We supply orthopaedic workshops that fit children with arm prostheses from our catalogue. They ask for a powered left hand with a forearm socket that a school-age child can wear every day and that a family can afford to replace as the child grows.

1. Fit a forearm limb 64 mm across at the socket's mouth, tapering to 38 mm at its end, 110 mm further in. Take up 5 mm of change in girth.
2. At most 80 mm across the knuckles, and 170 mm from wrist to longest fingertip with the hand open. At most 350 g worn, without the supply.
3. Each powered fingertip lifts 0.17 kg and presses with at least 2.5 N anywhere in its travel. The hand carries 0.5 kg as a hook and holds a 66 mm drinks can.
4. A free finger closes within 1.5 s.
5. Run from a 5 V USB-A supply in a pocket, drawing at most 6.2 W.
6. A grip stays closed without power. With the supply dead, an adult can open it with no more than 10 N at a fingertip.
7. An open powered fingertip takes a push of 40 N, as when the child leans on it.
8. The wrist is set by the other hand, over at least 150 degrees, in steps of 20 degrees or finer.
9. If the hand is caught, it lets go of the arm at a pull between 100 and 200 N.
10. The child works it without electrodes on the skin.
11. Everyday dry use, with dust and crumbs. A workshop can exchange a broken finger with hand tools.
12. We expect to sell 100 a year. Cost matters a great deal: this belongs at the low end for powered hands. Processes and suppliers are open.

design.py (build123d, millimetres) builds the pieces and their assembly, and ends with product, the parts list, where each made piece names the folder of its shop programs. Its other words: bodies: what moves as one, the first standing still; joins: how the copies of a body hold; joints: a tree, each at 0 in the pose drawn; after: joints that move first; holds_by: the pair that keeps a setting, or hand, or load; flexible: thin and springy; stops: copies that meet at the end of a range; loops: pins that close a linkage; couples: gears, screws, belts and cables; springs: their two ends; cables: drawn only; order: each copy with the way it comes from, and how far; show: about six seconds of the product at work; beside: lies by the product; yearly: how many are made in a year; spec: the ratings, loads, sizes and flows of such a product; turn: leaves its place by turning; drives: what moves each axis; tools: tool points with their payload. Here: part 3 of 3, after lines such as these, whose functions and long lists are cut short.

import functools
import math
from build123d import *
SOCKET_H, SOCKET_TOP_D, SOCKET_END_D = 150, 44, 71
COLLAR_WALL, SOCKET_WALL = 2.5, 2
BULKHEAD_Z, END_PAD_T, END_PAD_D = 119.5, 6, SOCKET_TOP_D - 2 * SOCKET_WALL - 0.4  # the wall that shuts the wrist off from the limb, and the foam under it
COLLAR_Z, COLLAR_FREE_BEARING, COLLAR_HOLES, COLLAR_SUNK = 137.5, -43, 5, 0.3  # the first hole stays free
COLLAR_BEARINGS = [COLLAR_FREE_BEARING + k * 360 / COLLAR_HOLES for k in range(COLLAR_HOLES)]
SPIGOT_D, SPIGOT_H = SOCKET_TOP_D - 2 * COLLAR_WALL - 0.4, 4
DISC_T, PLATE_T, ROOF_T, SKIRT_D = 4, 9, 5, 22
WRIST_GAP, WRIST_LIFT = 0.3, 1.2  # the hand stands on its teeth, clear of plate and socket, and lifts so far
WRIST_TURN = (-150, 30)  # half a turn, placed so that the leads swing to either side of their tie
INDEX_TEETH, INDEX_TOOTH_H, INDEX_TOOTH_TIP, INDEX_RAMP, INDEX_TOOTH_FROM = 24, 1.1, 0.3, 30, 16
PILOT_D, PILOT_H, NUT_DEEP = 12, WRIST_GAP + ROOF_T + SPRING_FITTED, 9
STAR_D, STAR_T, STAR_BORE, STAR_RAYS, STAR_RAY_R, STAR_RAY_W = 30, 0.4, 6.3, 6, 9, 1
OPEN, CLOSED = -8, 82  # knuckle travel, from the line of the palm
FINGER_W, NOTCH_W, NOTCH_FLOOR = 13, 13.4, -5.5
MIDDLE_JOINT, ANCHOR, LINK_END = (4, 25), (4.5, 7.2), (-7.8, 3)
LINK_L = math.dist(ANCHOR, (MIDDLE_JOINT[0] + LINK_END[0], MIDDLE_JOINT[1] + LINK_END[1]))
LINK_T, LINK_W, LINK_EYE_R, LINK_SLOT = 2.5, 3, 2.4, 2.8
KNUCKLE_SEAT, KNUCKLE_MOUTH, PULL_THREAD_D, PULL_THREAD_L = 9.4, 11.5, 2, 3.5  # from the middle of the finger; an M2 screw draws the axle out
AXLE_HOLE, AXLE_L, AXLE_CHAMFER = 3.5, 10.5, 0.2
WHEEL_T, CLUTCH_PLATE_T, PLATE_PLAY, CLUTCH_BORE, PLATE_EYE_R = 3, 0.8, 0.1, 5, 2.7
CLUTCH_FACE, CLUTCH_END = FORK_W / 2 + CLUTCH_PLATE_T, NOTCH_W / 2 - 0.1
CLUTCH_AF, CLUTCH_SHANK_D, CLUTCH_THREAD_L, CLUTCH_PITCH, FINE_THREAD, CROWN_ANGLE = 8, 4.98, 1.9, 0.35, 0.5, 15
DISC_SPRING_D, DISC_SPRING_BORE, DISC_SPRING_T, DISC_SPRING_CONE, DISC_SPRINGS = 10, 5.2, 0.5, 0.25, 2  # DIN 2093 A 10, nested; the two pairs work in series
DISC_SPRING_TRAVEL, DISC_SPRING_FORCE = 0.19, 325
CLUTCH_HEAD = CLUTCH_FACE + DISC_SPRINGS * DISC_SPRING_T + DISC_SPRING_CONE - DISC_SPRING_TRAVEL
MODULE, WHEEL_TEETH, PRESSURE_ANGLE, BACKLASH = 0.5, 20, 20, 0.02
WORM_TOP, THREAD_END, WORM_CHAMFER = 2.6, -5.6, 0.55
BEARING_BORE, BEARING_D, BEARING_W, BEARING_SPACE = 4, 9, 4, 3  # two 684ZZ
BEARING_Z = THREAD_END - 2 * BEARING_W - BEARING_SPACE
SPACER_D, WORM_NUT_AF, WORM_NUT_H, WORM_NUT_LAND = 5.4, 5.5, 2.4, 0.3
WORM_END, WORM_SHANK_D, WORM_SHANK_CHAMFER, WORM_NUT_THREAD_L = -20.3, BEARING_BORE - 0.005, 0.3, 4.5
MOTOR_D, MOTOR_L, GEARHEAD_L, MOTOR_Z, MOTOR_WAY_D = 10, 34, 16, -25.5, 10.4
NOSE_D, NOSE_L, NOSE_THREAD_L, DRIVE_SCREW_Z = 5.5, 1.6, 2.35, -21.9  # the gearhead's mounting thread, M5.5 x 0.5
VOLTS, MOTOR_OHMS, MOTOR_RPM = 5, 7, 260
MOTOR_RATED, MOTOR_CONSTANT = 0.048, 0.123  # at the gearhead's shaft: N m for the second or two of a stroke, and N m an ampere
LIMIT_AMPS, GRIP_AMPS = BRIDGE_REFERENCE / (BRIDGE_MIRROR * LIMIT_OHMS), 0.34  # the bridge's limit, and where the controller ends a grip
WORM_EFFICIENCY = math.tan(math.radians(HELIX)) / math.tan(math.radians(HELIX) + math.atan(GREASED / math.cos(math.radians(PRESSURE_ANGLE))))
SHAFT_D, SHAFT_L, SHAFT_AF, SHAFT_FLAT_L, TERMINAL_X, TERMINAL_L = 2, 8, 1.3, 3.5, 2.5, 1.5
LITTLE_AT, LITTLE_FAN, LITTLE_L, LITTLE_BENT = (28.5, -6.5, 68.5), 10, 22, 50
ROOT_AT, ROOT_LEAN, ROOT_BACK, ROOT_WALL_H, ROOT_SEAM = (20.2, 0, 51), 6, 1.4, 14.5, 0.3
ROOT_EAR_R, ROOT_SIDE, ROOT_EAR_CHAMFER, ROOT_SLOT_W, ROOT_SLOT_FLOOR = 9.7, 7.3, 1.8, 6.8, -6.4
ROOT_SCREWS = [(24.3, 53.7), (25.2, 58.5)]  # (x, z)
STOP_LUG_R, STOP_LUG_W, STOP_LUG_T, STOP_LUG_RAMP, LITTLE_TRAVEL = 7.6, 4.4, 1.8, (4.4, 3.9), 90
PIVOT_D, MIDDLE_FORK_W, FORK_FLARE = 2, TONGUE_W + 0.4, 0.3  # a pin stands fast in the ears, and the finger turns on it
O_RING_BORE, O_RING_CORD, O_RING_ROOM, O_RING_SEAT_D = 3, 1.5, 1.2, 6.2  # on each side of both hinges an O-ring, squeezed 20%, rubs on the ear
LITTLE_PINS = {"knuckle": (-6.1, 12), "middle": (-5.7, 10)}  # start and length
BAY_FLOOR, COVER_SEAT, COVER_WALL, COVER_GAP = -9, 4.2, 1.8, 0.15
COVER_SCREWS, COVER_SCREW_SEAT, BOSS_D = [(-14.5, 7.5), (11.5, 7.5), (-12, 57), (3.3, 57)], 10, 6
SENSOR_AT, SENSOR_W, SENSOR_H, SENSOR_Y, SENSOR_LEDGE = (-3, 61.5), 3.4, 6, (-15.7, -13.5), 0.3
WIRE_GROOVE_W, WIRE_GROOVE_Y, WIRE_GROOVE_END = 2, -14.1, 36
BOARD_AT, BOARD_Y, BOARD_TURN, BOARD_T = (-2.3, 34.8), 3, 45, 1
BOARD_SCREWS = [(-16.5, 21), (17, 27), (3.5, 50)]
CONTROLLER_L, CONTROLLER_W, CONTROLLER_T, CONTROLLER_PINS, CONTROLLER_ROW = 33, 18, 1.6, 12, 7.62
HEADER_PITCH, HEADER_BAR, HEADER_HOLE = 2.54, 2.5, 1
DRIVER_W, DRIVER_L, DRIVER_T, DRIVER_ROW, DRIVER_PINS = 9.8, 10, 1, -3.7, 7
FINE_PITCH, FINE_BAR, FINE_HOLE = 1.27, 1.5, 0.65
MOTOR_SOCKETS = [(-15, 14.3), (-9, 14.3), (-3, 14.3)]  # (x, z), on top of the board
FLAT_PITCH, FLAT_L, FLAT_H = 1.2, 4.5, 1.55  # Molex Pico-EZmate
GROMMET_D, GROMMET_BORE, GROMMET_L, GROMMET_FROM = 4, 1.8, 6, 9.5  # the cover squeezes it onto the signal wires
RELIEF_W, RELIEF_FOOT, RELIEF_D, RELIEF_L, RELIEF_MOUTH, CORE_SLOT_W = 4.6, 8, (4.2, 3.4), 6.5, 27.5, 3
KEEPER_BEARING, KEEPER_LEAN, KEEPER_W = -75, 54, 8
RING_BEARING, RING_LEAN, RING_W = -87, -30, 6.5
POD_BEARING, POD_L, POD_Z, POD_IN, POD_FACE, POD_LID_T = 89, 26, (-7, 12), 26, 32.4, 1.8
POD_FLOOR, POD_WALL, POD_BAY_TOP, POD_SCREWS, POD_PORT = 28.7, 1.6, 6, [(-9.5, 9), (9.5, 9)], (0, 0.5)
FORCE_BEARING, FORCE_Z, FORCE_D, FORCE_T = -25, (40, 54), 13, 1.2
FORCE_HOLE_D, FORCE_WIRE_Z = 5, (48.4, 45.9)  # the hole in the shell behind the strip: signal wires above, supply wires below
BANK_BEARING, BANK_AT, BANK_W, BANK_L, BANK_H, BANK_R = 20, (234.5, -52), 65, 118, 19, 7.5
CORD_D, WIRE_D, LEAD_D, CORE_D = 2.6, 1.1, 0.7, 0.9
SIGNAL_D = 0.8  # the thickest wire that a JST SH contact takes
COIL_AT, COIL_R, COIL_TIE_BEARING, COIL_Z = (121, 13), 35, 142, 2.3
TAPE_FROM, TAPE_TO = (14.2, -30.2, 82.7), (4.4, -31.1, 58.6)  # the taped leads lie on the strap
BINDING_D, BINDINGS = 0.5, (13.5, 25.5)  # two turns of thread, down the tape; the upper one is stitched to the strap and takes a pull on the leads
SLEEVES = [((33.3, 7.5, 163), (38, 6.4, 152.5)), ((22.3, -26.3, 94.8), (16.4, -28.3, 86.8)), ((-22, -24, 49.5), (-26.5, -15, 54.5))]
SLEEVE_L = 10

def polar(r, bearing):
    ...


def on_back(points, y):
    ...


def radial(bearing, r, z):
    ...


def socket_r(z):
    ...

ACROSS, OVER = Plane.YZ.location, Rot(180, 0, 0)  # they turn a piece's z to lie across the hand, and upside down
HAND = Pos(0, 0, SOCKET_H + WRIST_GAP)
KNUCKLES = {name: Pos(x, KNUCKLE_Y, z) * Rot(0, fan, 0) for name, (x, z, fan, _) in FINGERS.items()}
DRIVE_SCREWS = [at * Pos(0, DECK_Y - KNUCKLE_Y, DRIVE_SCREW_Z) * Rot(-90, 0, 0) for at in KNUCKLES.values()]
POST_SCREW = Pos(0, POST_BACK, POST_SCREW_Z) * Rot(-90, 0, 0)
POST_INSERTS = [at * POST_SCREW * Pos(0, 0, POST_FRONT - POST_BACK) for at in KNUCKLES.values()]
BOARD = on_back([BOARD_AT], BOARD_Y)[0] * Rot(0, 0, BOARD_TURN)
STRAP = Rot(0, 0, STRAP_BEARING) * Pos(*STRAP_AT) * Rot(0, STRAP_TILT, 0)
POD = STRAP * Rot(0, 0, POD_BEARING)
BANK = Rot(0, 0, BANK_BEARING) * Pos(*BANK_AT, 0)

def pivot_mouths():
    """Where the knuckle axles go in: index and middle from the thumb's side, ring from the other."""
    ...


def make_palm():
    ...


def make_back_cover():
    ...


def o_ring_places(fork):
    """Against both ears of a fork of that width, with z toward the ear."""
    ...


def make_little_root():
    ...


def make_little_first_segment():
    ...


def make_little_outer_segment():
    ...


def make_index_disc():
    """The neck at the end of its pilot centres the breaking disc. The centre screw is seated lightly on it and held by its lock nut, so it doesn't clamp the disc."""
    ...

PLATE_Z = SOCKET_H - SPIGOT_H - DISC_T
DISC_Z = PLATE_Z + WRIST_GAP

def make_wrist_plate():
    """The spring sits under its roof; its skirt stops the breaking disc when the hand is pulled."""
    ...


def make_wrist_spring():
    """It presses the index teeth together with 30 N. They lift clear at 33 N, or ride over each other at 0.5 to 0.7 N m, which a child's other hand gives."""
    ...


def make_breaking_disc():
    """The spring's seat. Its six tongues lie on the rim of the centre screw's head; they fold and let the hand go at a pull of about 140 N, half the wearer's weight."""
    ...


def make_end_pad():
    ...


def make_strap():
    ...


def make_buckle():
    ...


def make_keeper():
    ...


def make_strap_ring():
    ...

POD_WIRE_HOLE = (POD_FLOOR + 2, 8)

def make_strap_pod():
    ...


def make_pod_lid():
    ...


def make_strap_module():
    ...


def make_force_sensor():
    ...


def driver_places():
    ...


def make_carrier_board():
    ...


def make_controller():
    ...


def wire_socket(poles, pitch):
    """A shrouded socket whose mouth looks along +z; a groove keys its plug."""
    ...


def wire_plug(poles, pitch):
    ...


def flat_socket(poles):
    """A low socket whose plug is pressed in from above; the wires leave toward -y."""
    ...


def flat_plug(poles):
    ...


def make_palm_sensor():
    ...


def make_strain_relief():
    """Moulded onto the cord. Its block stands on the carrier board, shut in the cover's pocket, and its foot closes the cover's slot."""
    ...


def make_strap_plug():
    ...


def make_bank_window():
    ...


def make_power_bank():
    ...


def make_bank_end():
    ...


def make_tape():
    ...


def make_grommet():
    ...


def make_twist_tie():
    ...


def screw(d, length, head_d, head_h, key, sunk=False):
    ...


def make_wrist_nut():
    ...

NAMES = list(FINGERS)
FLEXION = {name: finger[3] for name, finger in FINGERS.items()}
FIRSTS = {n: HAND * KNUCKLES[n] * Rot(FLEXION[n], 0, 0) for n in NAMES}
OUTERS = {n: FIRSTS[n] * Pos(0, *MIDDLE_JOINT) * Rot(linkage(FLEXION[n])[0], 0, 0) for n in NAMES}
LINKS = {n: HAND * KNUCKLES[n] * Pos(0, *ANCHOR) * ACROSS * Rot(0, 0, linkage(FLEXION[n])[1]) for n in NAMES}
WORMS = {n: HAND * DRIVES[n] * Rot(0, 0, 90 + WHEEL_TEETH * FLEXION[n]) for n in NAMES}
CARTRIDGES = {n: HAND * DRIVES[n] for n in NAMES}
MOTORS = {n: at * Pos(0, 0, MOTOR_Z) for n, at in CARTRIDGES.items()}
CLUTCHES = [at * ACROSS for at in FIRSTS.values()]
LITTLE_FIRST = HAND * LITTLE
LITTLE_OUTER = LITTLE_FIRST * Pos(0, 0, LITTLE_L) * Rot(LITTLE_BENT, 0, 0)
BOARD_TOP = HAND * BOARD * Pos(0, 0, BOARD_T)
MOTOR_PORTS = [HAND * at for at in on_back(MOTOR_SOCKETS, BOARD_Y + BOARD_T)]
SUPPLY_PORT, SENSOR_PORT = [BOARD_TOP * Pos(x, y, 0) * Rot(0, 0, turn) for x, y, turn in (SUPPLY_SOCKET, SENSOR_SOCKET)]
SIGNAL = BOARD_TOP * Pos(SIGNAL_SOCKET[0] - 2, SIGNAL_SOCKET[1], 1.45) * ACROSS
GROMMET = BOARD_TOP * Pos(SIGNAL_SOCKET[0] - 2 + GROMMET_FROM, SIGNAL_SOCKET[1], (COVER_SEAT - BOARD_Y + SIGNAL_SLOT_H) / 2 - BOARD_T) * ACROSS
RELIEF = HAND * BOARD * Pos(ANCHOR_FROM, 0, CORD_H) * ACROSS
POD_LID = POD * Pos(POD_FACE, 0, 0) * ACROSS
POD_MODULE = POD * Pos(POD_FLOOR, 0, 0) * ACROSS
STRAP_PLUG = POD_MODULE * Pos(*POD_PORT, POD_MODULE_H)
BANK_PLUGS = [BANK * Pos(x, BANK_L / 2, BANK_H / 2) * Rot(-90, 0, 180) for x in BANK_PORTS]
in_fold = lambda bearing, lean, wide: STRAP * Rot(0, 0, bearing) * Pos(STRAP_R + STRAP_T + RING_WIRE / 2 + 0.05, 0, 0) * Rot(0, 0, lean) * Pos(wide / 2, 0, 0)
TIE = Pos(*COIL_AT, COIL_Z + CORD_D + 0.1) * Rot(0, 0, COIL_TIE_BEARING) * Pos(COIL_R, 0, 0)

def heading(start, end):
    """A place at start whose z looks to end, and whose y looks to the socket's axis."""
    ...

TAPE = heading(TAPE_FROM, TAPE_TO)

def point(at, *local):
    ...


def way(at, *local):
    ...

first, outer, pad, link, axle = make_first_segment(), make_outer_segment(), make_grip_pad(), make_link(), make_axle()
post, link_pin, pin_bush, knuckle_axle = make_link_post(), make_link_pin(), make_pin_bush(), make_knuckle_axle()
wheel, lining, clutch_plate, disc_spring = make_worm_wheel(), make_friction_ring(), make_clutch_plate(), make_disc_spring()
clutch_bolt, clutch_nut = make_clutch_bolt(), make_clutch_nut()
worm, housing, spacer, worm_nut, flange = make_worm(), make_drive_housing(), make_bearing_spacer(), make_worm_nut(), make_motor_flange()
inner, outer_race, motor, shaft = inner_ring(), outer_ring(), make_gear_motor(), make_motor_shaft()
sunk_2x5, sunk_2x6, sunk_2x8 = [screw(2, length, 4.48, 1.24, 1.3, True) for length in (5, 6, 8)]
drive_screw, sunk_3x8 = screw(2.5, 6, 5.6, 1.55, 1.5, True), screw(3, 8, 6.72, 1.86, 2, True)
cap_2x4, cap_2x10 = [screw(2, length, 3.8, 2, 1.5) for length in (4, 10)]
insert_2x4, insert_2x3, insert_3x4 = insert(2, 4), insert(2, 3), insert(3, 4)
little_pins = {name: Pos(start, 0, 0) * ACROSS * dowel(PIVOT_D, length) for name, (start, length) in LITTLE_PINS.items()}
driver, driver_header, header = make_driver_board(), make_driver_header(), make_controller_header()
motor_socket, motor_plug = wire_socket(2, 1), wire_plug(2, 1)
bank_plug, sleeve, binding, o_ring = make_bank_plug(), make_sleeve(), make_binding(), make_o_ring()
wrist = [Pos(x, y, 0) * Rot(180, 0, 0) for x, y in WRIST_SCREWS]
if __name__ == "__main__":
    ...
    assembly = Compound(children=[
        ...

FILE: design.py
        Pos(0, 0, BULKHEAD_Z - END_PAD_T) * make_end_pad(),  # End pad-1
        HAND * make_palm(),  # Palm-1
        HAND * make_back_cover(),  # Back cover-1
        *[at * first for at in FIRSTS.values()],  # First segment
        *[at * outer for at in OUTERS.values()],  # Outer segment
        *[at * pad for at in OUTERS.values()],  # Grip pad
        *[at * link for at in LINKS.values()],  # Link
        *[HAND * at * post for at in KNUCKLES.values()],  # Link post
        *[HAND * at * POST_SCREW * sunk_2x8 for at in KNUCKLES.values()],  # Post screw
        *[at * wheel for at in CLUTCHES],  # Worm wheel
        *[at * side * lining for at in CLUTCHES for side in (Location(), OVER)],  # Friction ring
        *[at * Pos(0, 0, z) * clutch_plate for at in CLUTCHES for z in (CLUTCH_FACE - CLUTCH_PLATE_T, -CLUTCH_FACE)],  # Clutch plate
        *[at * side * Pos(0, 0, CLUTCH_FACE + k * DISC_SPRING_T) * disc_spring for at in CLUTCHES for side in (Location(), OVER) for k in range(DISC_SPRINGS)],  # Disc spring
        *[at * OVER * clutch_bolt for at in CLUTCHES],  # Clutch bolt
        *[at * Pos(0, 0, CLUTCH_HEAD) * clutch_nut for at in CLUTCHES],  # Clutch nut
        *[at * Pos(0, *MIDDLE_JOINT) * ACROSS * axle for at in FIRSTS.values()],  # Axle
        *[at * Pos(side * FINGER_W / 2, *MIDDLE_JOINT) * Rot(0, side * 90, 0) * sunk_2x5 for at in FIRSTS.values() for side in (1, -1)],  # Axle screw
        *[HAND * at * Pos(0, 0, KNUCKLE_SEAT) * knuckle_axle for at in pivot_mouths().values()],  # Knuckle axle
        *[at * Pos(x, 0, 0) * link_pin for at in LINKS.values() for x in (0, LINK_L)],  # Link pin
        *[at * Pos(side * LINK_SLOT / 2, *LINK_END) * Rot(0, side * 90, 0) * pin_bush for at in OUTERS.values() for side in (1, -1)],  # Pin bush
        *[at * worm for at in WORMS.values()],  # Worm
        *[at * Pos(0, 0, THREAD_END - BEARING_W) * inner for at in WORMS.values()],  # Upper bearing inner
        *[at * Pos(0, 0, THREAD_END - BEARING_W) * outer_race for at in WORMS.values()],  # Upper bearing outer
        *[at * Pos(0, 0, BEARING_Z) * inner for at in WORMS.values()],  # Lower bearing inner
        *[at * Pos(0, 0, BEARING_Z) * outer_race for at in WORMS.values()],  # Lower bearing outer
        *[at * Pos(0, 0, BEARING_Z + BEARING_W) * spacer for at in WORMS.values()],  # Bearing spacer
        *[at * Pos(0, 0, BEARING_Z) * OVER * worm_nut for at in WORMS.values()],  # Worm nut
        *[at * housing for at in CARTRIDGES.values()],  # Drive housing
        *[at * flange for at in CARTRIDGES.values()],  # Motor flange
        *[HAND * at * drive_screw for at in DRIVE_SCREWS],  # Drive screw
        *[at * motor for at in MOTORS.values()],  # Gear motor
        *[at * Pos(0, 0, MOTOR_Z) * shaft for at in WORMS.values()],  # Motor shaft
        HAND * make_little_root(),  # Little root-1
        LITTLE_FIRST * make_little_first_segment(),  # Little first segment-1
        LITTLE_OUTER * make_little_outer_segment(),  # Little outer segment-1
        LITTLE_FIRST * little_pins["knuckle"],  # Little knuckle pin-1
        LITTLE_OUTER * little_pins["middle"],  # Little middle pin-1
        *[at * ear * Pos(0, 0, -O_RING_ROOM / 2) * o_ring for at, fork in ((LITTLE_FIRST, ROOT_SLOT_W), (LITTLE_OUTER, MIDDLE_FORK_W)) for ear in o_ring_places(fork)],  # Hinge ring
        *[HAND * at * sunk_2x6 for at in on_back(ROOT_SCREWS, COVER_SEAT)],  # Root screw
        *[HAND * at * insert_2x4 for at in on_back(ROOT_SCREWS, ROOT_BACK)],  # Root insert
        *[HAND * at * cap_2x10 for at in on_back(COVER_SCREWS, COVER_SCREW_SEAT)],  # Cover screw
        *[HAND * at * insert_2x4 for at in on_back(COVER_SCREWS, COVER_SEAT) + POST_INSERTS],  # Palm insert
        *[HAND * at * cap_2x4 for at in on_back(BOARD_SCREWS, BOARD_Y + BOARD_T)],  # Board screw
        *[HAND * at * insert_2x3 for at in on_back(BOARD_SCREWS, BOARD_Y)],  # Board insert
        HAND * BOARD * make_carrier_board(),  # Carrier board-1
        *[HAND * BOARD * at * Pos(0, 0, FINE_BAR) * driver for at in driver_places()],  # Driver board
        *[HAND * BOARD * at * Pos(0, DRIVER_ROW, 0) * driver_header for at in driver_places()],  # Driver header
        *[BOARD_TOP * Pos(0, side * CONTROLLER_ROW, 0) * header for side in (1, -1)],  # Controller header
        BOARD_TOP * Pos(0, 0, HEADER_BAR) * make_controller(),  # Controller-1
        *[at * motor_socket for at in MOTOR_PORTS],  # Motor socket
        *[at * motor_plug for at in MOTOR_PORTS],  # Motor plug
        SENSOR_PORT * flat_socket(3),  # Sensor socket-1
        SENSOR_PORT * flat_plug(3),  # Sensor plug-1
        SUPPLY_PORT * flat_socket(2),  # Supply socket-1
        SUPPLY_PORT * flat_plug(2),  # Supply plug-1
        SIGNAL * wire_socket(3, 1),  # Signal socket-1
        SIGNAL * wire_plug(3, 1),  # Signal plug-1
        HAND * on_back([SENSOR_AT], SENSOR_Y[1])[0] * make_palm_sensor(),  # Palm sensor-1
        GROMMET * make_grommet(),  # Grommet-1
        HAND * BOARD * make_strain_relief(),  # Strain relief-1
        Pos(0, 0, DISC_Z) * make_index_disc(),  # Index disc-1
        Pos(0, 0, PLATE_Z) * make_wrist_plate(),  # Wrist plate-1
        Pos(0, 0, DISC_Z - PILOT_H) * make_wrist_spring(),  # Wrist spring-1
        Pos(0, 0, DISC_Z - PILOT_H - STAR_T) * make_breaking_disc(),  # Breaking disc-1
        Pos(0, 0, DISC_Z - PILOT_H - STAR_T) * OVER * screw(4, 20, 7.6, 2.2, 2.5),  # Centre screw-1
        Pos(0, 0, DISC_Z + DISC_T - NUT_DEEP) * make_wrist_nut(),  # Centre nut-1
        *[Pos(0, 0, DISC_Z) * at * sunk_3x8 for at in wrist],  # Wrist screw
        *[Pos(0, 0, DISC_Z + DISC_T) * at * insert_3x4 for at in wrist],  # Wrist insert
        *[radial(bearing, SOCKET_TOP_D / 2 - COLLAR_SUNK, COLLAR_Z) * sunk_2x8 for bearing in COLLAR_BEARINGS[1:]],  # Collar screw
        *[radial(bearing, SPIGOT_D / 2 - 0.1, COLLAR_Z) * insert_2x4 for bearing in COLLAR_BEARINGS[1:]],  # Plate insert
        STRAP * make_strap(),  # Strap-1
        STRAP * make_buckle(),  # Buckle-1
        in_fold(KEEPER_BEARING, KEEPER_LEAN, KEEPER_W) * make_keeper(),  # Keeper-1
        in_fold(RING_BEARING, RING_LEAN, RING_W) * make_strap_ring(),  # Strap ring-1
        POD * make_strap_pod(),  # Strap pod-1
        POD_LID * make_pod_lid(),  # Pod lid-1
        *[POD_LID * Pos(y, z, POD_LID_T) * sunk_2x5 for y, z in POD_SCREWS],  # Pod screw
        *[POD_LID * Pos(y, z, 0) * insert_2x4 for y, z in POD_SCREWS],  # Pod insert
        POD_MODULE * make_strap_module(),  # Strap module-1
        STRAP_PLUG * make_strap_plug(),  # Strap plug-1
        Rot(0, 0, FORCE_BEARING) * make_force_sensor(),  # Force sensor-1
        BANK * make_power_bank(),  # Power bank-1
        BANK * make_bank_end(),  # Bank end-1
        BANK * make_bank_window(),  # Bank window-1
        *[at * bank_plug for at in BANK_PLUGS],  # Bank plug
        TAPE * make_tape(),  # Tape-1
        *[TAPE * Pos(0, 0, down) * Rot(90, 0, 0) * binding for down in BINDINGS],  # Binding
        *[heading(*ends) * sleeve for ends in SLEEVES],  # Sleeve
        TIE * make_twist_tie(),  # Twist tie-1
    ])


# Leads

def course(stops):
    """Places along a lead. A stop is a point, or a point and a direction."""
    stops = [stop if len(stop) == 2 else (stop, None) for stop in stops]
    points = [Vector(*at) for at, _ in stops]
    smooth = lambda k: (points[k] - points[k - 1]).normalized() + (points[k + 1] - points[k]).normalized()
    return [(at, (Vector(*given) if given else smooth(k)).normalized()) for k, (at, (_, given)) in enumerate(zip(points, stops))]


def cable(d, colour, places, on_hand=0):
    """A lead whose first places lie on the hand, and the others on the socket or the table."""
    return {"d": d, "finish": f"{colour} plastic",
            "through": [["hand" if k < on_hand else "frame", [round(v, 2) for v in at], [round(v, 3) for v in to]] for k, (at, to) in enumerate(places)]}


def inner_lead(d, colour, stops):
    return cable(d, colour, course(stops), len(stops))


def bundle(d, colours, stops, on_hand=0):
    """Three wires that lie together."""
    side, wires = Vector(0, 0, 1), [[], [], []]
    for at, to in course(stops):
        side = (side - to * side.dot(to)).normalized()
        for k, wire in enumerate(wires):
            u, v = polar(0.6 * d, 120 * k)
            wire.append((at + side * u + to.cross(side) * v, to))
    return [cable(d, colour, wire, on_hand) for colour, wire in zip(colours, wires)]


def through(at, length, x=0, y=0):
    return [(point(at, x, y, z), way(at, 0, 0, 1)) for z in (0, length)]


def coil(side):
    """Two turns on the table, each lying on the last; side is +1 for the outer cord."""
    stops = []
    for k in range(17):
        r = COIL_R + side * (CORD_D / 2 + 0.05) + (1.5 if k < 8 else -1) * math.sin(k * math.pi / 8) ** 2
        x, y = polar(r, COIL_TIE_BEARING - 45 * k)
        stops.append(((COIL_AT[0] + x, COIL_AT[1] + y, COIL_Z + (CORD_D + 0.1) * k / 8), (*polar(1, COIL_TIE_BEARING - 45 * k - 90), 0)))
    return stops


def into_bank(k):
    return point(BANK_PLUGS[k], 10.5, 0, 4.5), way(BANK_PLUGS[k], -1, 0, 0)


TAPE_L = math.dist(TAPE_FROM, TAPE_TO)
# Between strain relief and tape the cord bows out: it is 103 long, and needs 93 at the end of the wrist's turn. The signal wires have more to spare.
HAND_CORD = [*through(RELIEF, RELIEF_FOOT + RELIEF_L), ((28.3, 3, 150.5), (0.25, -0.75, -0.58)), (31.5, -11, 142), (34.3, -26, 130.5), (31.3, -36, 117.5), (23, -35.5, 100),
             *through(TAPE, TAPE_L, 1.35, -1.05), (0.6, -37.7, 46.5), (3.5, -41.5, 33.5), (13, -44, 22), (29, -38, 12), (42.5, -29, 8), (55, -12.5, 5), (72.5, 8, 3),
             *coil(-1), (110, 60, 6), (125, 76, 5.5), (155, 84, 7.5), (178, 80, 9.5), into_bank(0)]
STRAP_CORD = [(point(STRAP_PLUG, 9, 0, 2.3), way(STRAP_PLUG, 1, 0, 0)), ((33.4, 25.2, 77.6), (0.9, 0.33, 0.28)), ((37.2, 23.2, 79), (0.3, -0.85, 0.45)), (37.4, 10, 87),
              (34.8, -5, 93.3), (30.5, -20, 95), (23.8, -29.3, 91), *through(TAPE, TAPE_L, -1.35, -1.05), (3.7, -37.5, 47), (8, -41.5, 35), (16, -43, 25.5), (30, -37.5, 15.5), (42.5, -29, 11.4), (55, -12.5, 8), (70.5, 11, 5),
              *coil(1), (108, 61, 10), (128, 78, 14), (156, 85, 12), (180, 88, 10), (point(BANK, -12, BANK_L / 2 + 11, BANK_H / 2), way(BANK, 1, 0, 0)), into_bank(1)]
SLEEVE_PLACES = [heading(*ends) for ends in SLEEVES]
round_socket = lambda bearing, z, out=1.6: (*polar(socket_r(z) + out, bearing), z)
SIGNAL_WIRES = [(point(SIGNAL, 0, 0, 5.7), way(SIGNAL, 0, 0, 1)), *through(GROMMET, GROMMET_L + 1), (29.5, 6.5, 170.5), *through(SLEEVE_PLACES[0], SLEEVE_L),
                (44, 2, 136), (43.5, -7, 119.5), (35.5, -16.5, 105.5), *through(SLEEVE_PLACES[1], SLEEVE_L), *through(TAPE, TAPE_L, 0, 1.15),
                ((4.2, -29.6, 54), (0.4, 0.1, -0.9)), round_socket(-70, 50, 2), round_socket(-54, 49, 2), (round_socket(FORCE_BEARING - 7, FORCE_WIRE_Z[0], 3.5), polar(1, FORCE_BEARING + 83)),
                *[(round_socket(FORCE_BEARING, FORCE_WIRE_Z[0], out), polar(-1, FORCE_BEARING)) for out in (1, 0.3 - SOCKET_WALL)]]
SUPPLY_WIRES = [*[(round_socket(FORCE_BEARING, FORCE_WIRE_Z[1], out), polar(1, FORCE_BEARING)) for out in (0.3 - SOCKET_WALL, 1)],
                (round_socket(FORCE_BEARING - 7, FORCE_WIRE_Z[1], 4), polar(1, FORCE_BEARING - 97)), round_socket(-52, 43, 2.5), round_socket(-70, 40.5, 3), (2.5, -33.5, 39.5), (-8.7, -32.5, 42), (-17, -28.5, 46), *through(SLEEVE_PLACES[2], SLEEVE_L),
                *[round_socket(bearing, 55) for bearing in (185, 155, 125, 95, 65, 45)], (point(POD, *POD_WIRE_HOLE, POD_Z[0] - 4), way(POD, 0, 0, 1)), (point(POD, *POD_WIRE_HOLE, -2), way(POD, 0, 0, 1))]
# The motors' leads come up through the gap below the board, and arch over into their plugs
LEAD_GAP_Z, LEAD_RISE_X, LEAD_ARCH_Y = 7.4, (-7, -2, 3), 13
MOTOR_LEADS = [inner_lead(LEAD_D, colour, [
    (point(motor_at, side * TERMINAL_X, 0, -MOTOR_L - TERMINAL_L), way(motor_at, 0, 0, -1)), *[(point(HAND, x + side / 2, y, LEAD_GAP_Z), (0, 1, 0)) for y in (-1, 9.5)],
    point(HAND, (x + at[0] + side) / 2, LEAD_ARCH_Y, (LEAD_GAP_Z + at[1]) / 2), (point(port, side / 2, 0, 5.7), way(port, 0, 0, -1))])
    for port, at, motor_at, x in zip(MOTOR_PORTS, MOTOR_SOCKETS, MOTORS.values(), LEAD_RISE_X) for side, colour in ((1, "red"), (-1, "black"))]
CORD_CORES = [inner_lead(CORE_D, colour, [
    (point(RELIEF, -side * 0.5, 0, 0), way(RELIEF, 0, 0, -1)), point(HAND * BOARD, 19.6 + side * 0.6, 2.4, 4), (point(SUPPLY_PORT, side * FLAT_PITCH / 2, -FLAT_L / 2, 1), way(SUPPLY_PORT, 0, 1, 0))])
    for side, colour in ((1, "red"), (-1, "black"))]
SENSOR_LEAD = [*[(point(HAND, SENSOR_AT[0], WIRE_GROOVE_Y + 0.65, z), (0, 0, -1)) for z in (SENSOR_AT[1] - SENSOR_H / 2, WIRE_GROOVE_END + 4)], point(HAND, -7, -13, 33),
               (point(HAND, -10.5, -7, 31), (0, 1, 0)), (point(HAND, -16, -0.5, 32), (-1, 0, 0)), (point(HAND, -21.3, 4, 33), (0, 1, 0)), point(HAND, -17.8, 8, 31),
               (point(SENSOR_PORT, 0, -FLAT_L / 2, 1), way(SENSOR_PORT, 0, 1, 0))]


# Order of assembly

def copies(piece, *numbers):
    return [f"{piece}-{k}" for k in numbers]


def put(names, towards, travel):
    return {"put": names, "from": list(towards), "travel": travel}


BACK, FRONT, ABOVE, BELOW = (0, 1, 0), (0, -1, 0), (0, 0, 1), (0, 0, -1)


def drive_steps(k, name):
    up, down = way(MOTORS[name], 0, 0, 1), way(MOTORS[name], 0, 0, -1)
    bearing = lambda which: [f"{which} bearing {side}-{k}" for side in ("inner", "outer")]
    return [
        {"group": f"{name} drive", "steps": [
            {"put": [f"Drive housing-{k}"]}, put(bearing("Upper"), up, 8), put([f"Worm-{k}"], up, 20),
            put([f"Bearing spacer-{k}"], down, 15), put(bearing("Lower"), down, 12), put([f"Worm nut-{k}"], down, 8),
            {"group": f"{name} motor", "steps": [{"put": [f"Gear motor-{k}", f"Motor shaft-{k}"]}, put([f"Motor flange-{k}"], up, 12)]},
            put([f"@{name} motor"], down, 10)]},
        put([f"@{name} drive"], up, 75), put([f"Drive screw-{k}"], BACK, 20)]


def finger_steps(k, name):
    """A finger is built on the bench. Until its axle is in, the shell lies loose round the link."""
    first_at, outer_at, side = FIRSTS[name], OUTERS[name], way(FIRSTS[name], 1 if name == "ring" else -1, 0, 0)
    left, right = way(first_at, -1, 0, 0), way(first_at, 1, 0, 0)
    near, far = 2 * k, 2 * k - 1  # seen from the clutch bolt's head
    plates = copies("Clutch plate", far, near)
    return [
        {"group": f"{name} finger", "steps": [
            {"put": [f"Link post-{k}"]}, put([f"Link-{k}"], way(LINKS[name], 1, 0, 0), 10), put([f"Link pin-{2 * k - 1}"], side, 12),
            {"group": f"{name} shell", "steps": [{"put": [f"First segment-{k}"]}, put(plates, way(first_at, 0, *[-v / math.hypot(*MIDDLE_JOINT) for v in MIDDLE_JOINT]), 35)]},
            put([f"@{name} shell"], way(LINKS[name], 1, 0, 0), 40),
            {"group": f"{name} tip", "steps": [{"put": [f"Outer segment-{k}"]}, put([f"Pin bush-{far}"], right, 6), put([f"Pin bush-{near}"], left, 6),
                                               put([f"Grip pad-{k}"], way(outer_at, 0, -1, 0), 15)]},
            put([f"@{name} tip"], way(first_at, 0, 0, 1), 20),
            {**put([f"Link pin-{2 * k}"], side, 14), "aside": dict.fromkeys([f"First segment-{k}", *plates], way(first_at, 0, 2.9, 2.4))},
            put([f"Axle-{k}"], side, 16), put([f"Axle screw-{2 * k - 1}"], right, 8), put([f"Axle screw-{2 * k}"], left, 8),
            {"group": f"{name} wheel", "steps": [{"put": [f"Worm wheel-{k}"]}, put([f"Friction ring-{far}"], right, 5), put([f"Friction ring-{near}"], left, 5)]},
            put([f"@{name} wheel"], FRONT, 18),
            {"group": f"{name} bolt", "steps": [{"put": [f"Clutch bolt-{k}"]}, *[put([spring], right, 15) for spring in copies("Disc spring", 4 * k, 4 * k - 1)]]},
            put([f"@{name} bolt"], left, 16), *[put([piece], right, 6) for piece in (*copies("Disc spring", 4 * k - 3, 4 * k - 2), f"Clutch nut-{k}")]]},
        put([f"@{name} finger"], BACK, 60), put([f"Knuckle axle-{k}"], side, 40), put([f"Post screw-{k}"], BACK, 12)]


def hinge_steps(segment, rings, pin, at):
    """A segment of the little finger takes its two O-rings, and squeezes them on its way into the fork."""
    group = segment[:-2].lower()
    return [{"group": group, "steps": [{"put": [segment]}, *[put([ring], way(at, side, 0, 0), 5) for ring, side in zip(copies("Hinge ring", *rings), (1, -1))]]},
            put([f"@{group}"], way(at, 0, 0, 1), 20), put([pin], way(at, -1, 0, 0), 15)]


SOCKETS = [*copies("Motor socket", 1, 2, 3), "Sensor socket-1", "Supply socket-1", "Signal socket-1"]
BOARD_STEPS = [
    {"put": ["Carrier board-1"]}, put([*SOCKETS, *copies("Controller header", 1, 2)], BACK, 8), put(copies("Driver header", 1, 2, 3), FRONT, 8),
    put(copies("Driver board", 1, 2, 3), FRONT, 8), put(["Controller-1"], BACK, 8)]
LITTLE_STEPS = [
    {"put": ["Little root-1"]}, put(copies("Root insert", 1, 2), BACK, 8),
    *hinge_steps("Little first segment-1", (1, 2), "Little knuckle pin-1", LITTLE_FIRST), *hinge_steps("Little outer segment-1", (3, 4), "Little middle pin-1", LITTLE_OUTER)]
HAND_STEPS = [
    {"put": ["Palm-1"]}, put([*copies("Palm insert", *range(1, 8)), *copies("Board insert", 1, 2, 3)], BACK, 20), put(copies("Wrist insert", 1, 2, 3), BELOW, 10),
    put(["Palm sensor-1"], FRONT, 8), *[step for k, name in enumerate(NAMES, 1) for step in drive_steps(k, name)],
    *finger_steps(2, "middle"), *finger_steps(1, "index"), *finger_steps(3, "ring"),
    {"group": "little finger", "steps": LITTLE_STEPS}, put(["@little finger"], FRONT, 30), put(copies("Root screw", 1, 2), BACK, 15),
    {"group": "boards", "steps": BOARD_STEPS}, put(["@boards"], BACK, 25), put(copies("Board screw", 1, 2, 3), BACK, 20),
    put([*copies("Motor plug", 1, 2, 3), "Sensor plug-1", "Supply plug-1"], BACK, 10), {"put": ["Signal plug-1"], "path": [way(SIGNAL, 0, 0, 3.5), [0, 10, 0]]},
    put(["Grommet-1", "Strain relief-1"], BACK, 10), put(["Back cover-1"], BACK, 20), put(copies("Cover screw", 1, 2, 3, 4), BACK, 20),
    {"group": "disc", "steps": [{"put": ["Index disc-1"]}, put(["Centre nut-1"], ABOVE, 10)]},
    put(["@disc"], BELOW, 15), put(copies("Wrist screw", 1, 2, 3), BELOW, 15),
    {"group": "plate", "steps": [{"put": ["Wrist plate-1"]}, *[put([f"Plate insert-{k}"], (*polar(1, b), 0), 8) for k, b in enumerate(COLLAR_BEARINGS[1:], 1)]]},
    put(["@plate"], BELOW, 25), put(["Wrist spring-1"], BELOW, 20), put(["Breaking disc-1"], BELOW, 10), put(["Centre screw-1"], BELOW, 25)]
OUTWARD = way(POD, 1, 0, 0)
STRAP_STEPS = [
    {"put": ["Buckle-1"]}, *[{"put": [name], "in_place": "threaded"} for name in ("Strap-1", "Keeper-1", "Strap ring-1")],
    put(["Strap pod-1"], OUTWARD, 15), put(copies("Pod insert", 1, 2), OUTWARD, 10), put(["Strap module-1"], OUTWARD, 12),
    put(["Pod lid-1"], OUTWARD, 10), put(copies("Pod screw", 1, 2), OUTWARD, 10)]
ORDER = [
    {"group": "socket", "steps": [{"put": ["Socket-1"]}, put(["End pad-1"], BELOW, 125), {"put": ["Force sensor-1"], "path": [[*polar(-14, FORCE_BEARING), 0], [0, 0, -70]]}]},
    {"put": ["@socket"]},
    {"group": "strap", "steps": STRAP_STEPS}, put(["@strap"], ABOVE, 100),
    {"group": "hand", "steps": HAND_STEPS}, put(["@hand"], ABOVE, 35),
    *[put([f"Collar screw-{k}"], (*polar(1, b), 0), 12) for k, b in enumerate(COLLAR_BEARINGS[1:], 1)],
    put(["Strap plug-1"], OUTWARD, 10),
    put(["Power bank-1", "Bank end-1", "Bank window-1"], ABOVE, 30), put(copies("Bank plug", 1, 2), way(BANK, 0, 1, 0), 20),
    {"put": ["Tape-1", "Twist tie-1"], "in_place": "wound"}, {"put": copies("Binding", 1, 2), "in_place": "tied"}, {"put": copies("Sleeve", 1, 2, 3), "in_place": "threaded"}]


# The product

def made(name, material, finish, **more):
    return {name: {"folder": name.lower().replace(" ", "_"), "material": material, "finish": finish, **more}}


def bought(name, material, finish, grams):
    return {"bought": name, "material": material, "finish": finish, "grams": grams}


def thread(male, d, pitch, start, end):
    return {"male": male, "d": d, "pitch": pitch, "from": [0, 0, start], "to": [0, 0, end]}


BLUE, BLACK = "#2878be plastic", "#232428 plastic"
ALUMINIUM, STAINLESS, HARD_STAINLESS, BRASS, BRONZE = "aluminium 6061-T6", "stainless steel 303", "stainless steel 420", "brass C360", "phosphor bronze"
GEAR_MOTOR = (f"DC gear motor 10 x {MOTOR_L} with planetary gearbox 64:1, nose M5.5 x 0.5, shaft 2 with two flats, {VOLTS} V, {MOTOR_OHMS} ohm, "
              f"{MOTOR_RPM} rpm unloaded, {MOTOR_RATED} N m short-time rating")
POWER_BANK = "USB power bank 5 V 2.4 A, two always-on USB-A ports, lithium cells with protection and thermistor"
KNUCKLE_RATED, KNUCKLE_PEAK = [round(amps * MOTOR_CONSTANT * WHEEL_TEETH * WORM_EFFICIENCY, 2) for amps in (GRIP_AMPS, LIMIT_AMPS)]
KNUCKLE_SPEED = MOTOR_RPM * 6 / WHEEL_TEETH  # degrees a second, unloaded
FINGERTIP = (0, -21, 42)
NUMBERED = list(enumerate(NAMES, 1))
ON_HAND = {  # what turns with the palm, and how many of each
    **dict.fromkeys(("Palm", "Back cover", "Little root", "Little knuckle pin", "Carrier board", "Controller", "Palm sensor", "Grommet", "Strain relief", "Index disc", "Breaking disc",
                     "Centre screw", "Centre nut", "Sleeve", *[f"{name} {half}" for name in ("Supply", "Sensor", "Signal") for half in ("socket", "plug")]), 1),
    **dict.fromkeys(("Root screw", "Root insert", "Controller header"), 2),
    **dict.fromkeys(("Link post", "Post screw", "Knuckle axle", "Drive housing", "Upper bearing outer", "Lower bearing outer", "Motor flange", "Gear motor", "Drive screw", "Board screw",
                     "Board insert", "Driver board", "Driver header", "Motor socket", "Motor plug", "Wrist screw", "Wrist insert"), 3),
    "Cover screw": 4, "Palm insert": 7}
hinge = lambda name, on, moves, at, **more: {"name": name, "type": "hinge", "on": on, "moves": moves, "at": point(at), "axis": way(at, 1, 0, 0), **more}


def finger_joints(name):
    return [hinge(f"{name} knuckle", "hand", f"{name} first", FIRSTS[name], range=[OPEN - FLEXION[name], CLOSED - FLEXION[name]]),
            hinge(f"{name} middle joint", f"{name} first", f"{name} outer", OUTERS[name]),
            hinge(f"{name} anchor", "hand", f"{name} link", HAND * KNUCKLES[name] * Pos(0, *ANCHOR)),
            hinge(f"{name} motor", "hand", f"{name} worm", MOTORS[name] * Rot(0, -90, 0))]


grip = lambda names, angle: {f"{name} knuckle": angle - FLEXION[name] for name in names}

product = {
    "name": "Child's hand prosthesis with three worm-driven fingers",
    "yearly": 100,
    "pieces": {
        **made("Socket", "ABS", BLACK), **made("Palm", "ABS", BLUE), **made("Back cover", "ABS", BLUE), **made("End pad", "foam", "black rubber"),
        **made("Link post", ALUMINIUM, "#2878be anodised aluminium"), **made("First segment", "ABS", BLACK), **made("Outer segment", "ABS", BLUE), **made("Grip pad", "rubber NBR", "black rubber"),
        **made("Link", ALUMINIUM, "#d23c28 anodised aluminium"), **made("Link pin", STAINLESS, "stainless steel"), **made("Pin bush", BRASS, "brass"),

        **made("Axle", BRASS, "brass", threads=[thread(False, 2, 0.4, -AXLE_L / 2, AXLE_L / 2)]), **made("Knuckle axle", BRASS, "brass"),
        **made("Worm wheel", BRONZE, "tin"), **made("Friction ring", BRONZE, "blackened steel"), **made("Clutch plate", "stainless spring steel 301", "blackened steel"),
        **made("Clutch bolt", STAINLESS, "blackened steel", threads=[thread(True, CLUTCH_BORE, CLUTCH_PITCH, -CLUTCH_END, CLUTCH_THREAD_L - CLUTCH_END)]),
        **made("Clutch nut", STAINLESS, "blackened steel", threads=[thread(False, CLUTCH_BORE, CLUTCH_PITCH, 0, CLUTCH_END - CLUTCH_HEAD)]),
        **made("Worm", HARD_STAINLESS, "stainless steel", threads=[thread(True, BEARING_BORE, FINE_THREAD, WORM_END, WORM_END + WORM_NUT_THREAD_L)]),
        **made("Worm nut", BRASS, "brass", threads=[thread(False, BEARING_BORE, FINE_THREAD, 0, WORM_NUT_H)]), **made("Bearing spacer", BRASS, "brass"),
        **made("Drive housing", ALUMINIUM, "#2878be anodised aluminium"),
        **made("Motor flange", ALUMINIUM, "aluminium", threads=[thread(False, NOSE_D, FINE_THREAD, MOTOR_Z, MOTOR_Z + NOSE_THREAD_L)]),
        **made("Little root", "ABS", BLUE), **made("Little first segment", "ABS", BLUE), **made("Little outer segment", "ABS", BLUE),
        **made("Index disc", "ABS", BLUE), **made("Wrist plate", "ABS", BLUE), **made("Breaking disc", "stainless steel 304", "stainless steel"),
        **made("Wrist spring", "stainless steel 304", "stainless steel"),
        **made("Strap", "fabric", "black fabric"), **made("Strap pod", "ABS", BLACK), **made("Pod lid", "ABS", BLACK),
        **made("Carrier board", "FR4", "green plastic"), **made("Driver board", "FR4", "green plastic"),
        "Gear motor": {**bought(GEAR_MOTOR, "steel", "blackened steel", 14), "threads": [thread(True, NOSE_D, FINE_THREAD, 0, NOSE_L)]},
        "Motor shaft": bought(GEAR_MOTOR, "steel", "steel", 0.3),
        **{f"{which} bearing {side}": {"bought": "BEARING 684"} for which in ("Upper", "Lower") for side in ("inner", "outer")},
        "Disc spring": {**bought(f"disc spring DIN 2093 A, 10 x 5.2 x 0.5, {DISC_SPRING_FORCE} N", "spring steel 51CrV4", "blackened steel", 0.22), "flexible": True},
        "Axle screw": {"bought": "ISO10642 M2x5"}, "Pod screw": {"bought": "ISO10642 M2x5"}, "Collar screw": {"bought": "ISO10642 M2x8"}, "Wrist screw": {"bought": "ISO10642 M3x8"},
        "Board screw": {"bought": "ISO4762 M2x4"}, "Root screw": {"bought": "ISO10642 M2x6"}, "Cover screw": {"bought": "ISO4762 M2x10"}, "Post screw": {"bought": "ISO10642 M2x8"},
        "Drive screw": {"bought": "ISO10642 M2.5x6"}, "Centre screw": {"bought": "ISO7380 M4x20"}, "Centre nut": {"bought": "ISO10511 M4"},
        **{f"Little {name} pin": {"bought": f"ISO2338 {PIVOT_D}x{length}"} for name, (_, length) in LITTLE_PINS.items()}, "Hinge ring": {"bought": f"ORING {O_RING_BORE}x{O_RING_CORD}"},
        **{f"{name} insert": {"bought": "INSERT M2x4"} for name in ("Root", "Palm", "Plate", "Pod")},
        "Board insert": {"bought": "INSERT M2x3"}, "Wrist insert": {"bought": "INSERT M3x4"},
        "Controller": bought("microcontroller module 33 x 18, ATmega32U4, 5 V 50 mA, Pro Micro pin order", "FR4", "green plastic", 3.5),
        "Controller header": bought("pin header 1x12, 2.54 mm pitch", "brass", "black plastic", 0.6),
        "Driver header": bought("pin header 1x7, 1.27 mm pitch, 1 A", "brass", "black plastic", 0.1),
        "Motor socket": bought("JST SH socket, 2 poles, top entry, 1 A", "PA6", "white plastic", 0.1),
        "Motor plug": bought("JST SH plug, 2 poles, keyed, 1 A", "PA6", "white plastic", 0.05),
        "Signal socket": bought("JST SH socket, 3 poles, side entry, 1 A", "PA6", "white plastic", 0.1),
        "Signal plug": bought("JST SH plug, 3 poles, keyed, 1 A", "PA6", "white plastic", 0.05),
        **{f"{name} {half}": bought(f"Molex Pico-EZmate {half}, {poles} poles, keyed, 2.5 A", "PA6", "black plastic", 0.04)
           for name, poles in (("Supply", 2), ("Sensor", 3)) for half in ("socket", "plug")},
        "Palm sensor": bought("reflective infrared sensor 5 V 20 mA, potted, with three-core lead", "PC", "black plastic", 0.2),
        "Force sensor": bought("force sensor strip 5 V 5 mA, two 13 mm pads on foam, with amplifier and leads at its back", "foam", "black plastic", 1),
        "Strap module": bought("isolated sensor supply module, 5 V to 5 V 50 mA, with micro-USB socket", "FR4", "green plastic", 2),
        "Strain relief": bought("slide-in strain relief, moulded on a 2.6 mm cable, 2 A", "PVC", "#d4d6d6 plastic", 0.5),
        "Strap plug": bought("USB plug, micro-B, right angle, moulded on a 2.6 mm cable, 2 A", "PVC", "#d4d6d6 plastic", 1.5),
        "Bank plug": bought("USB plug, USB-A, right angle, moulded on a 2.6 mm cable, 2 A", "PVC", "#d4d6d6 plastic", 3.5),
        "Power bank": bought(POWER_BANK, "PC", "#e6e4de plastic", 187), "Bank end": bought(POWER_BANK, "PC", "#8c908c plastic", 2.5), "Bank window": bought(POWER_BANK, "PC", "black plastic", 0.1),
        "Buckle": bought("pin buckle for 16 mm webbing", "stainless steel 304", "chrome", 1.7), "Keeper": bought("wire keeper ring for 16 mm webbing", "stainless steel 304", "chrome", 0.7),
        "Strap ring": bought("wire ring for 16 mm webbing", "stainless steel 304", "chrome", 0.6),
        "Tape": bought("PVC insulating tape", "PVC", "black plastic", 0.2), "Sleeve": bought("heat-shrink sleeve 3.2 mm", "rubber", "black rubber", 0.03),
        "Grommet": bought("silicone sleeve 1.8 x 4, 6 long", "silicone", "black rubber", 0.05),
        "Binding": bought("waxed polyester lacing thread 0.5 mm", "fabric", "black fabric", 0.01), "Twist tie": bought("twist tie wire, plastic coated", "PVC", "white plastic", 0.1),
    },
    "bodies": {
        "frame": ["Socket-1", "Wrist plate-1"],
        "hand": [*[f"{piece}-{k}" for piece, count in ON_HAND.items() for k in range(1, count + 1)], *copies("Link pin", 1, 3, 5)],
        **{f"{name} first": [*[f"{piece}-{k}" for piece in ("First segment", "Worm wheel", "Clutch bolt", "Clutch nut", "Axle")],
                             *[copy for piece in ("Axle screw", "Clutch plate", "Friction ring") for copy in copies(piece, 2 * k - 1, 2 * k)],
                             *copies("Disc spring", *range(4 * k - 3, 4 * k + 1))] for k, name in NUMBERED},
        **{f"{name} outer": [f"Outer segment-{k}", f"Grip pad-{k}", f"Link pin-{2 * k}", *copies("Pin bush", 2 * k - 1, 2 * k)] for k, name in NUMBERED},
        **{f"{name} link": [f"Link-{k}"] for k, name in NUMBERED},
        **{f"{name} worm": [f"{piece}-{k}" for piece in ("Worm", "Worm nut", "Bearing spacer", "Upper bearing inner", "Lower bearing inner", "Motor shaft")] for k, name in NUMBERED},
        "little first": ["Little first segment-1", "Little middle pin-1", *copies("Hinge ring", 1, 2)], "little outer": ["Little outer segment-1", *copies("Hinge ring", 3, 4)],
    },
    # The strap's end is sewn to itself round the buckle's bar, and sleeves and twist tie sit on the leads, with no join
    # The clutch nuts are tightened until the clutch slips at CLUTCH_SLIP, twice the drive's peak; 0.1 mm of wear leaves it 0.56 N m.
    # They, the worm nuts, the gearheads' noses and the axle screws take thread locker
    "joins": [
        *[join for k, _ in NUMBERED for join in (
            [f"Link pin-{2 * k - 1}", f"Link post-{k}", "press"], *[[bush, host, "press"] for bush in copies("Pin bush", 2 * k - 1, 2 * k) for host in (f"Outer segment-{k}", f"Link pin-{2 * k}")], [f"Knuckle axle-{k}", "Palm-1", "press"],
            [f"Motor flange-{k}", f"Drive housing-{k}", "glue"], [f"Grip pad-{k}", f"Outer segment-{k}", "glue"],
            [f"Driver header-{k}", "Carrier board-1", "solder"], [f"Driver header-{k}", f"Driver board-{k}", "solder"])],
        *[[f"Controller header-{k}", board, "solder"] for k in (1, 2) for board in ("Carrier board-1", "Controller-1")],
        *[[name, "Carrier board-1", "solder"] for name in SOCKETS],
        ["Little knuckle pin-1", "Little root-1", "press"], ["Little middle pin-1", "Little first segment-1", "press"],
        ["Palm sensor-1", "Palm-1", "glue"], ["Force sensor-1", "Socket-1", "glue"], ["End pad-1", "Socket-1", "glue"], ["Strap module-1", "Strap pod-1", "glue"],
        ["Strap-1", "Socket-1", "clamp"], ["Strap-1", "Strap pod-1", "glue"], ["Binding-1", "Strap-1", "sew"], *[[name, "Tape-1", "tie"] for name in copies("Binding", 1, 2)],
        # Knurled inserts, melted in
        *[[f"{name} insert-{k + 1}", host, "press"] for name, count, host in (
            ("Palm", 7, "Palm-1"), ("Wrist", 3, "Palm-1"), ("Board", 3, "Palm-1"), ("Plate", 4, "Wrist plate-1"), ("Root", 2, "Little root-1"), ("Pod", 2, "Strap pod-1"))
          for k in range(count)],
        # Plugs, held by their contact springs and pulled out by hand
        *[[name.replace("socket", "plug"), name, "press"] for name in SOCKETS],
        *[[name, "Power bank-1", "press"] for name in copies("Bank plug", 1, 2)], ["Strap plug-1", "Strap module-1", "press"],
    ],
    "joints": [
        {"name": "wrist", "type": "turn-slide", "on": "frame", "moves": "hand", "at": [0, 0, PLATE_Z], "axis": [0, 0, 1],
         "range": {"slide": [0, WRIST_LIFT], "turn": list(WRIST_TURN)}, "after": {"wrist.slide": INDEX_TOOTH_H}, "holds_by": ["Index disc-1", "Wrist plate-1"]},
        *[joint for name in NAMES for joint in finger_joints(name)],
        hinge("little knuckle", "hand", "little first", LITTLE_FIRST, range=[0, LITTLE_TRAVEL], holds_by=["Hinge ring-1", "Little root-1"]),
        hinge("little middle joint", "little first", "little outer", LITTLE_OUTER, range=[-LITTLE_BENT, LITTLE_TRAVEL - LITTLE_BENT], holds_by=["Hinge ring-3", "Little first segment-1"]),
    ],
    "stops": [{"joint": "little knuckle", "at": end, "between": ["Little first segment-1", "Little root-1"]} for end in (0, LITTLE_TRAVEL)]
    + [{"joint": "little middle joint", "at": end - LITTLE_BENT, "between": ["Little outer segment-1", "Little first segment-1"]} for end in (0, LITTLE_TRAVEL)]
    + [{"joint": f"{name} knuckle", "at": OPEN - FLEXION[name], "between": [f"Clutch plate-{2 * k}", f"Link post-{k}"]} for k, name in NUMBERED]
    + [{"joint": "wrist.slide", "at": WRIST_LIFT, "between": ["Breaking disc-1", "Wrist plate-1"]}]
    + [{"joint": joint, "at": end, "between": ["Index disc-1", "Wrist plate-1"]} for joint, end in (("wrist.slide", 0), *[("wrist.turn", end) for end in WRIST_TURN])],
    "springs": [{"copy": "Wrist spring-1", "from": ["hand", [0, 0, DISC_Z - PILOT_H]], "to": ["frame", [0, 0, PLATE_Z - ROOF_T]]}],
    "loops": [{"between": [f"{name} link", f"{name} outer"], "at": point(LINKS[name], LINK_L, 0, 0), "axis": way(LINKS[name], 0, 0, 1)} for name in NAMES],
    "couples": [{"follows": f"{name} motor", "drive": f"{name} knuckle", "ratio": WHEEL_TEETH, "between": [f"Worm-{k}", f"Worm wheel-{k}"]} for k, name in NUMBERED],
    # A free finger closes in 1.2 s. Its tip presses with 2.8 N when straight and 3.3 N when half closed, and with 3.1 and 3.6 N at the bridge's current limit.
    # The worm locks. From 6 N at a straight fingertip the clutch slips, so a knocked finger folds or goes to its stop, and a dead hand can be prised open.
    "drives": [{"joint": f"{name} knuckle", "by": [f"Gear motor-{k}", f"Motor shaft-{k}"], "rated": KNUCKLE_RATED, "peak": KNUCKLE_PEAK, "speed": KNUCKLE_SPEED} for k, name in NUMBERED],
    "tools": [{"on": f"Outer segment-{k}", "at": point(OUTERS[name], *FINGERTIP), "payload_kg": 0.17} for k, name in NUMBERED],
    # Rail 1: 5 V, 1.2 A at most, bank port 1 - hand cord - strain relief - supply socket and a 1.5 A resettable fuse on the carrier board.
    #   Each of three driver boards has a DRV8213 H-bridge, on a PWM pin, which holds its motor to 0.37 A (0.045 N m at the gearhead) whatever the controller does, and reports the current.
    #   The controller times out a stall, backed by a resettable fuse in the motor's lead that holds 0.2 A. A red and a black lead run from each driver's socket to its gear motor.
    #   The controller takes only its own 50 mA, at its RAW pin. The palm sensor (20 mA) has a three-core lead to its socket and an analogue input.
    # Rail 2: 5 V, 50 mA, bank port 2 - strap cord - strap module, which isolates it - blue, yellow and white wires - force sensor,
    #   whose two signals and ground reach the controller by the yellow, white and black wires, each through a resistor. No motor current can return this way.
    # There are no brakes, encoders or stop button: the worms lock, the current shows contact and the open stop, and the plug cuts the drives.
    "cables": [
        cable(CORD_D, "#d4d6d6", course(HAND_CORD), on_hand=4), cable(CORD_D, "#d4d6d6", course(STRAP_CORD)),
        *bundle(SIGNAL_D, ("white", "#dcb41e", "black"), SIGNAL_WIRES, on_hand=7), *bundle(WIRE_D, ("#2878be", "#dcb41e", "white"), SUPPLY_WIRES),
        *CORD_CORES, *MOTOR_LEADS, inner_lead(1.2, "grey", SENSOR_LEAD),
    ],
    "order": ORDER,
    # The little finger and the wrist have no drive: the wearer sets them with the other hand.
    "show": [
        {"move": grip(NAMES, OPEN), "seconds": 0.3},
        *[{"move": grip([name], 60), "seconds": 0.9} for name in NAMES],
        {"move": {"wrist.slide": WRIST_LIFT}, "seconds": 0.15},
        {"move": {**grip(NAMES, OPEN), "wrist.turn": -3 * 360 / INDEX_TEETH}, "seconds": 0.9},
        {"move": {"wrist.slide": 0}, "seconds": 0.15},
        {"move": {**grip(NAMES, 66), "little knuckle": 55, "little middle joint": 20}, "seconds": 1},
        {"move": {"wrist.slide": WRIST_LIFT}, "seconds": 0.15},
        {"move": {**{f"{name} knuckle": 0 for name in NAMES}, "little knuckle": 0, "little middle joint": 0, "wrist.turn": 0}, "seconds": 0.9},
        {"move": {"wrist.slide": 0}, "seconds": 0.15},
    ],
    "beside": ["Power bank-1", "Bank end-1", "Bank window-1", *copies("Bank plug", 1, 2)],
    "spec": {"grams": 275, "volts": VOLTS, "watts": 6.2},
}
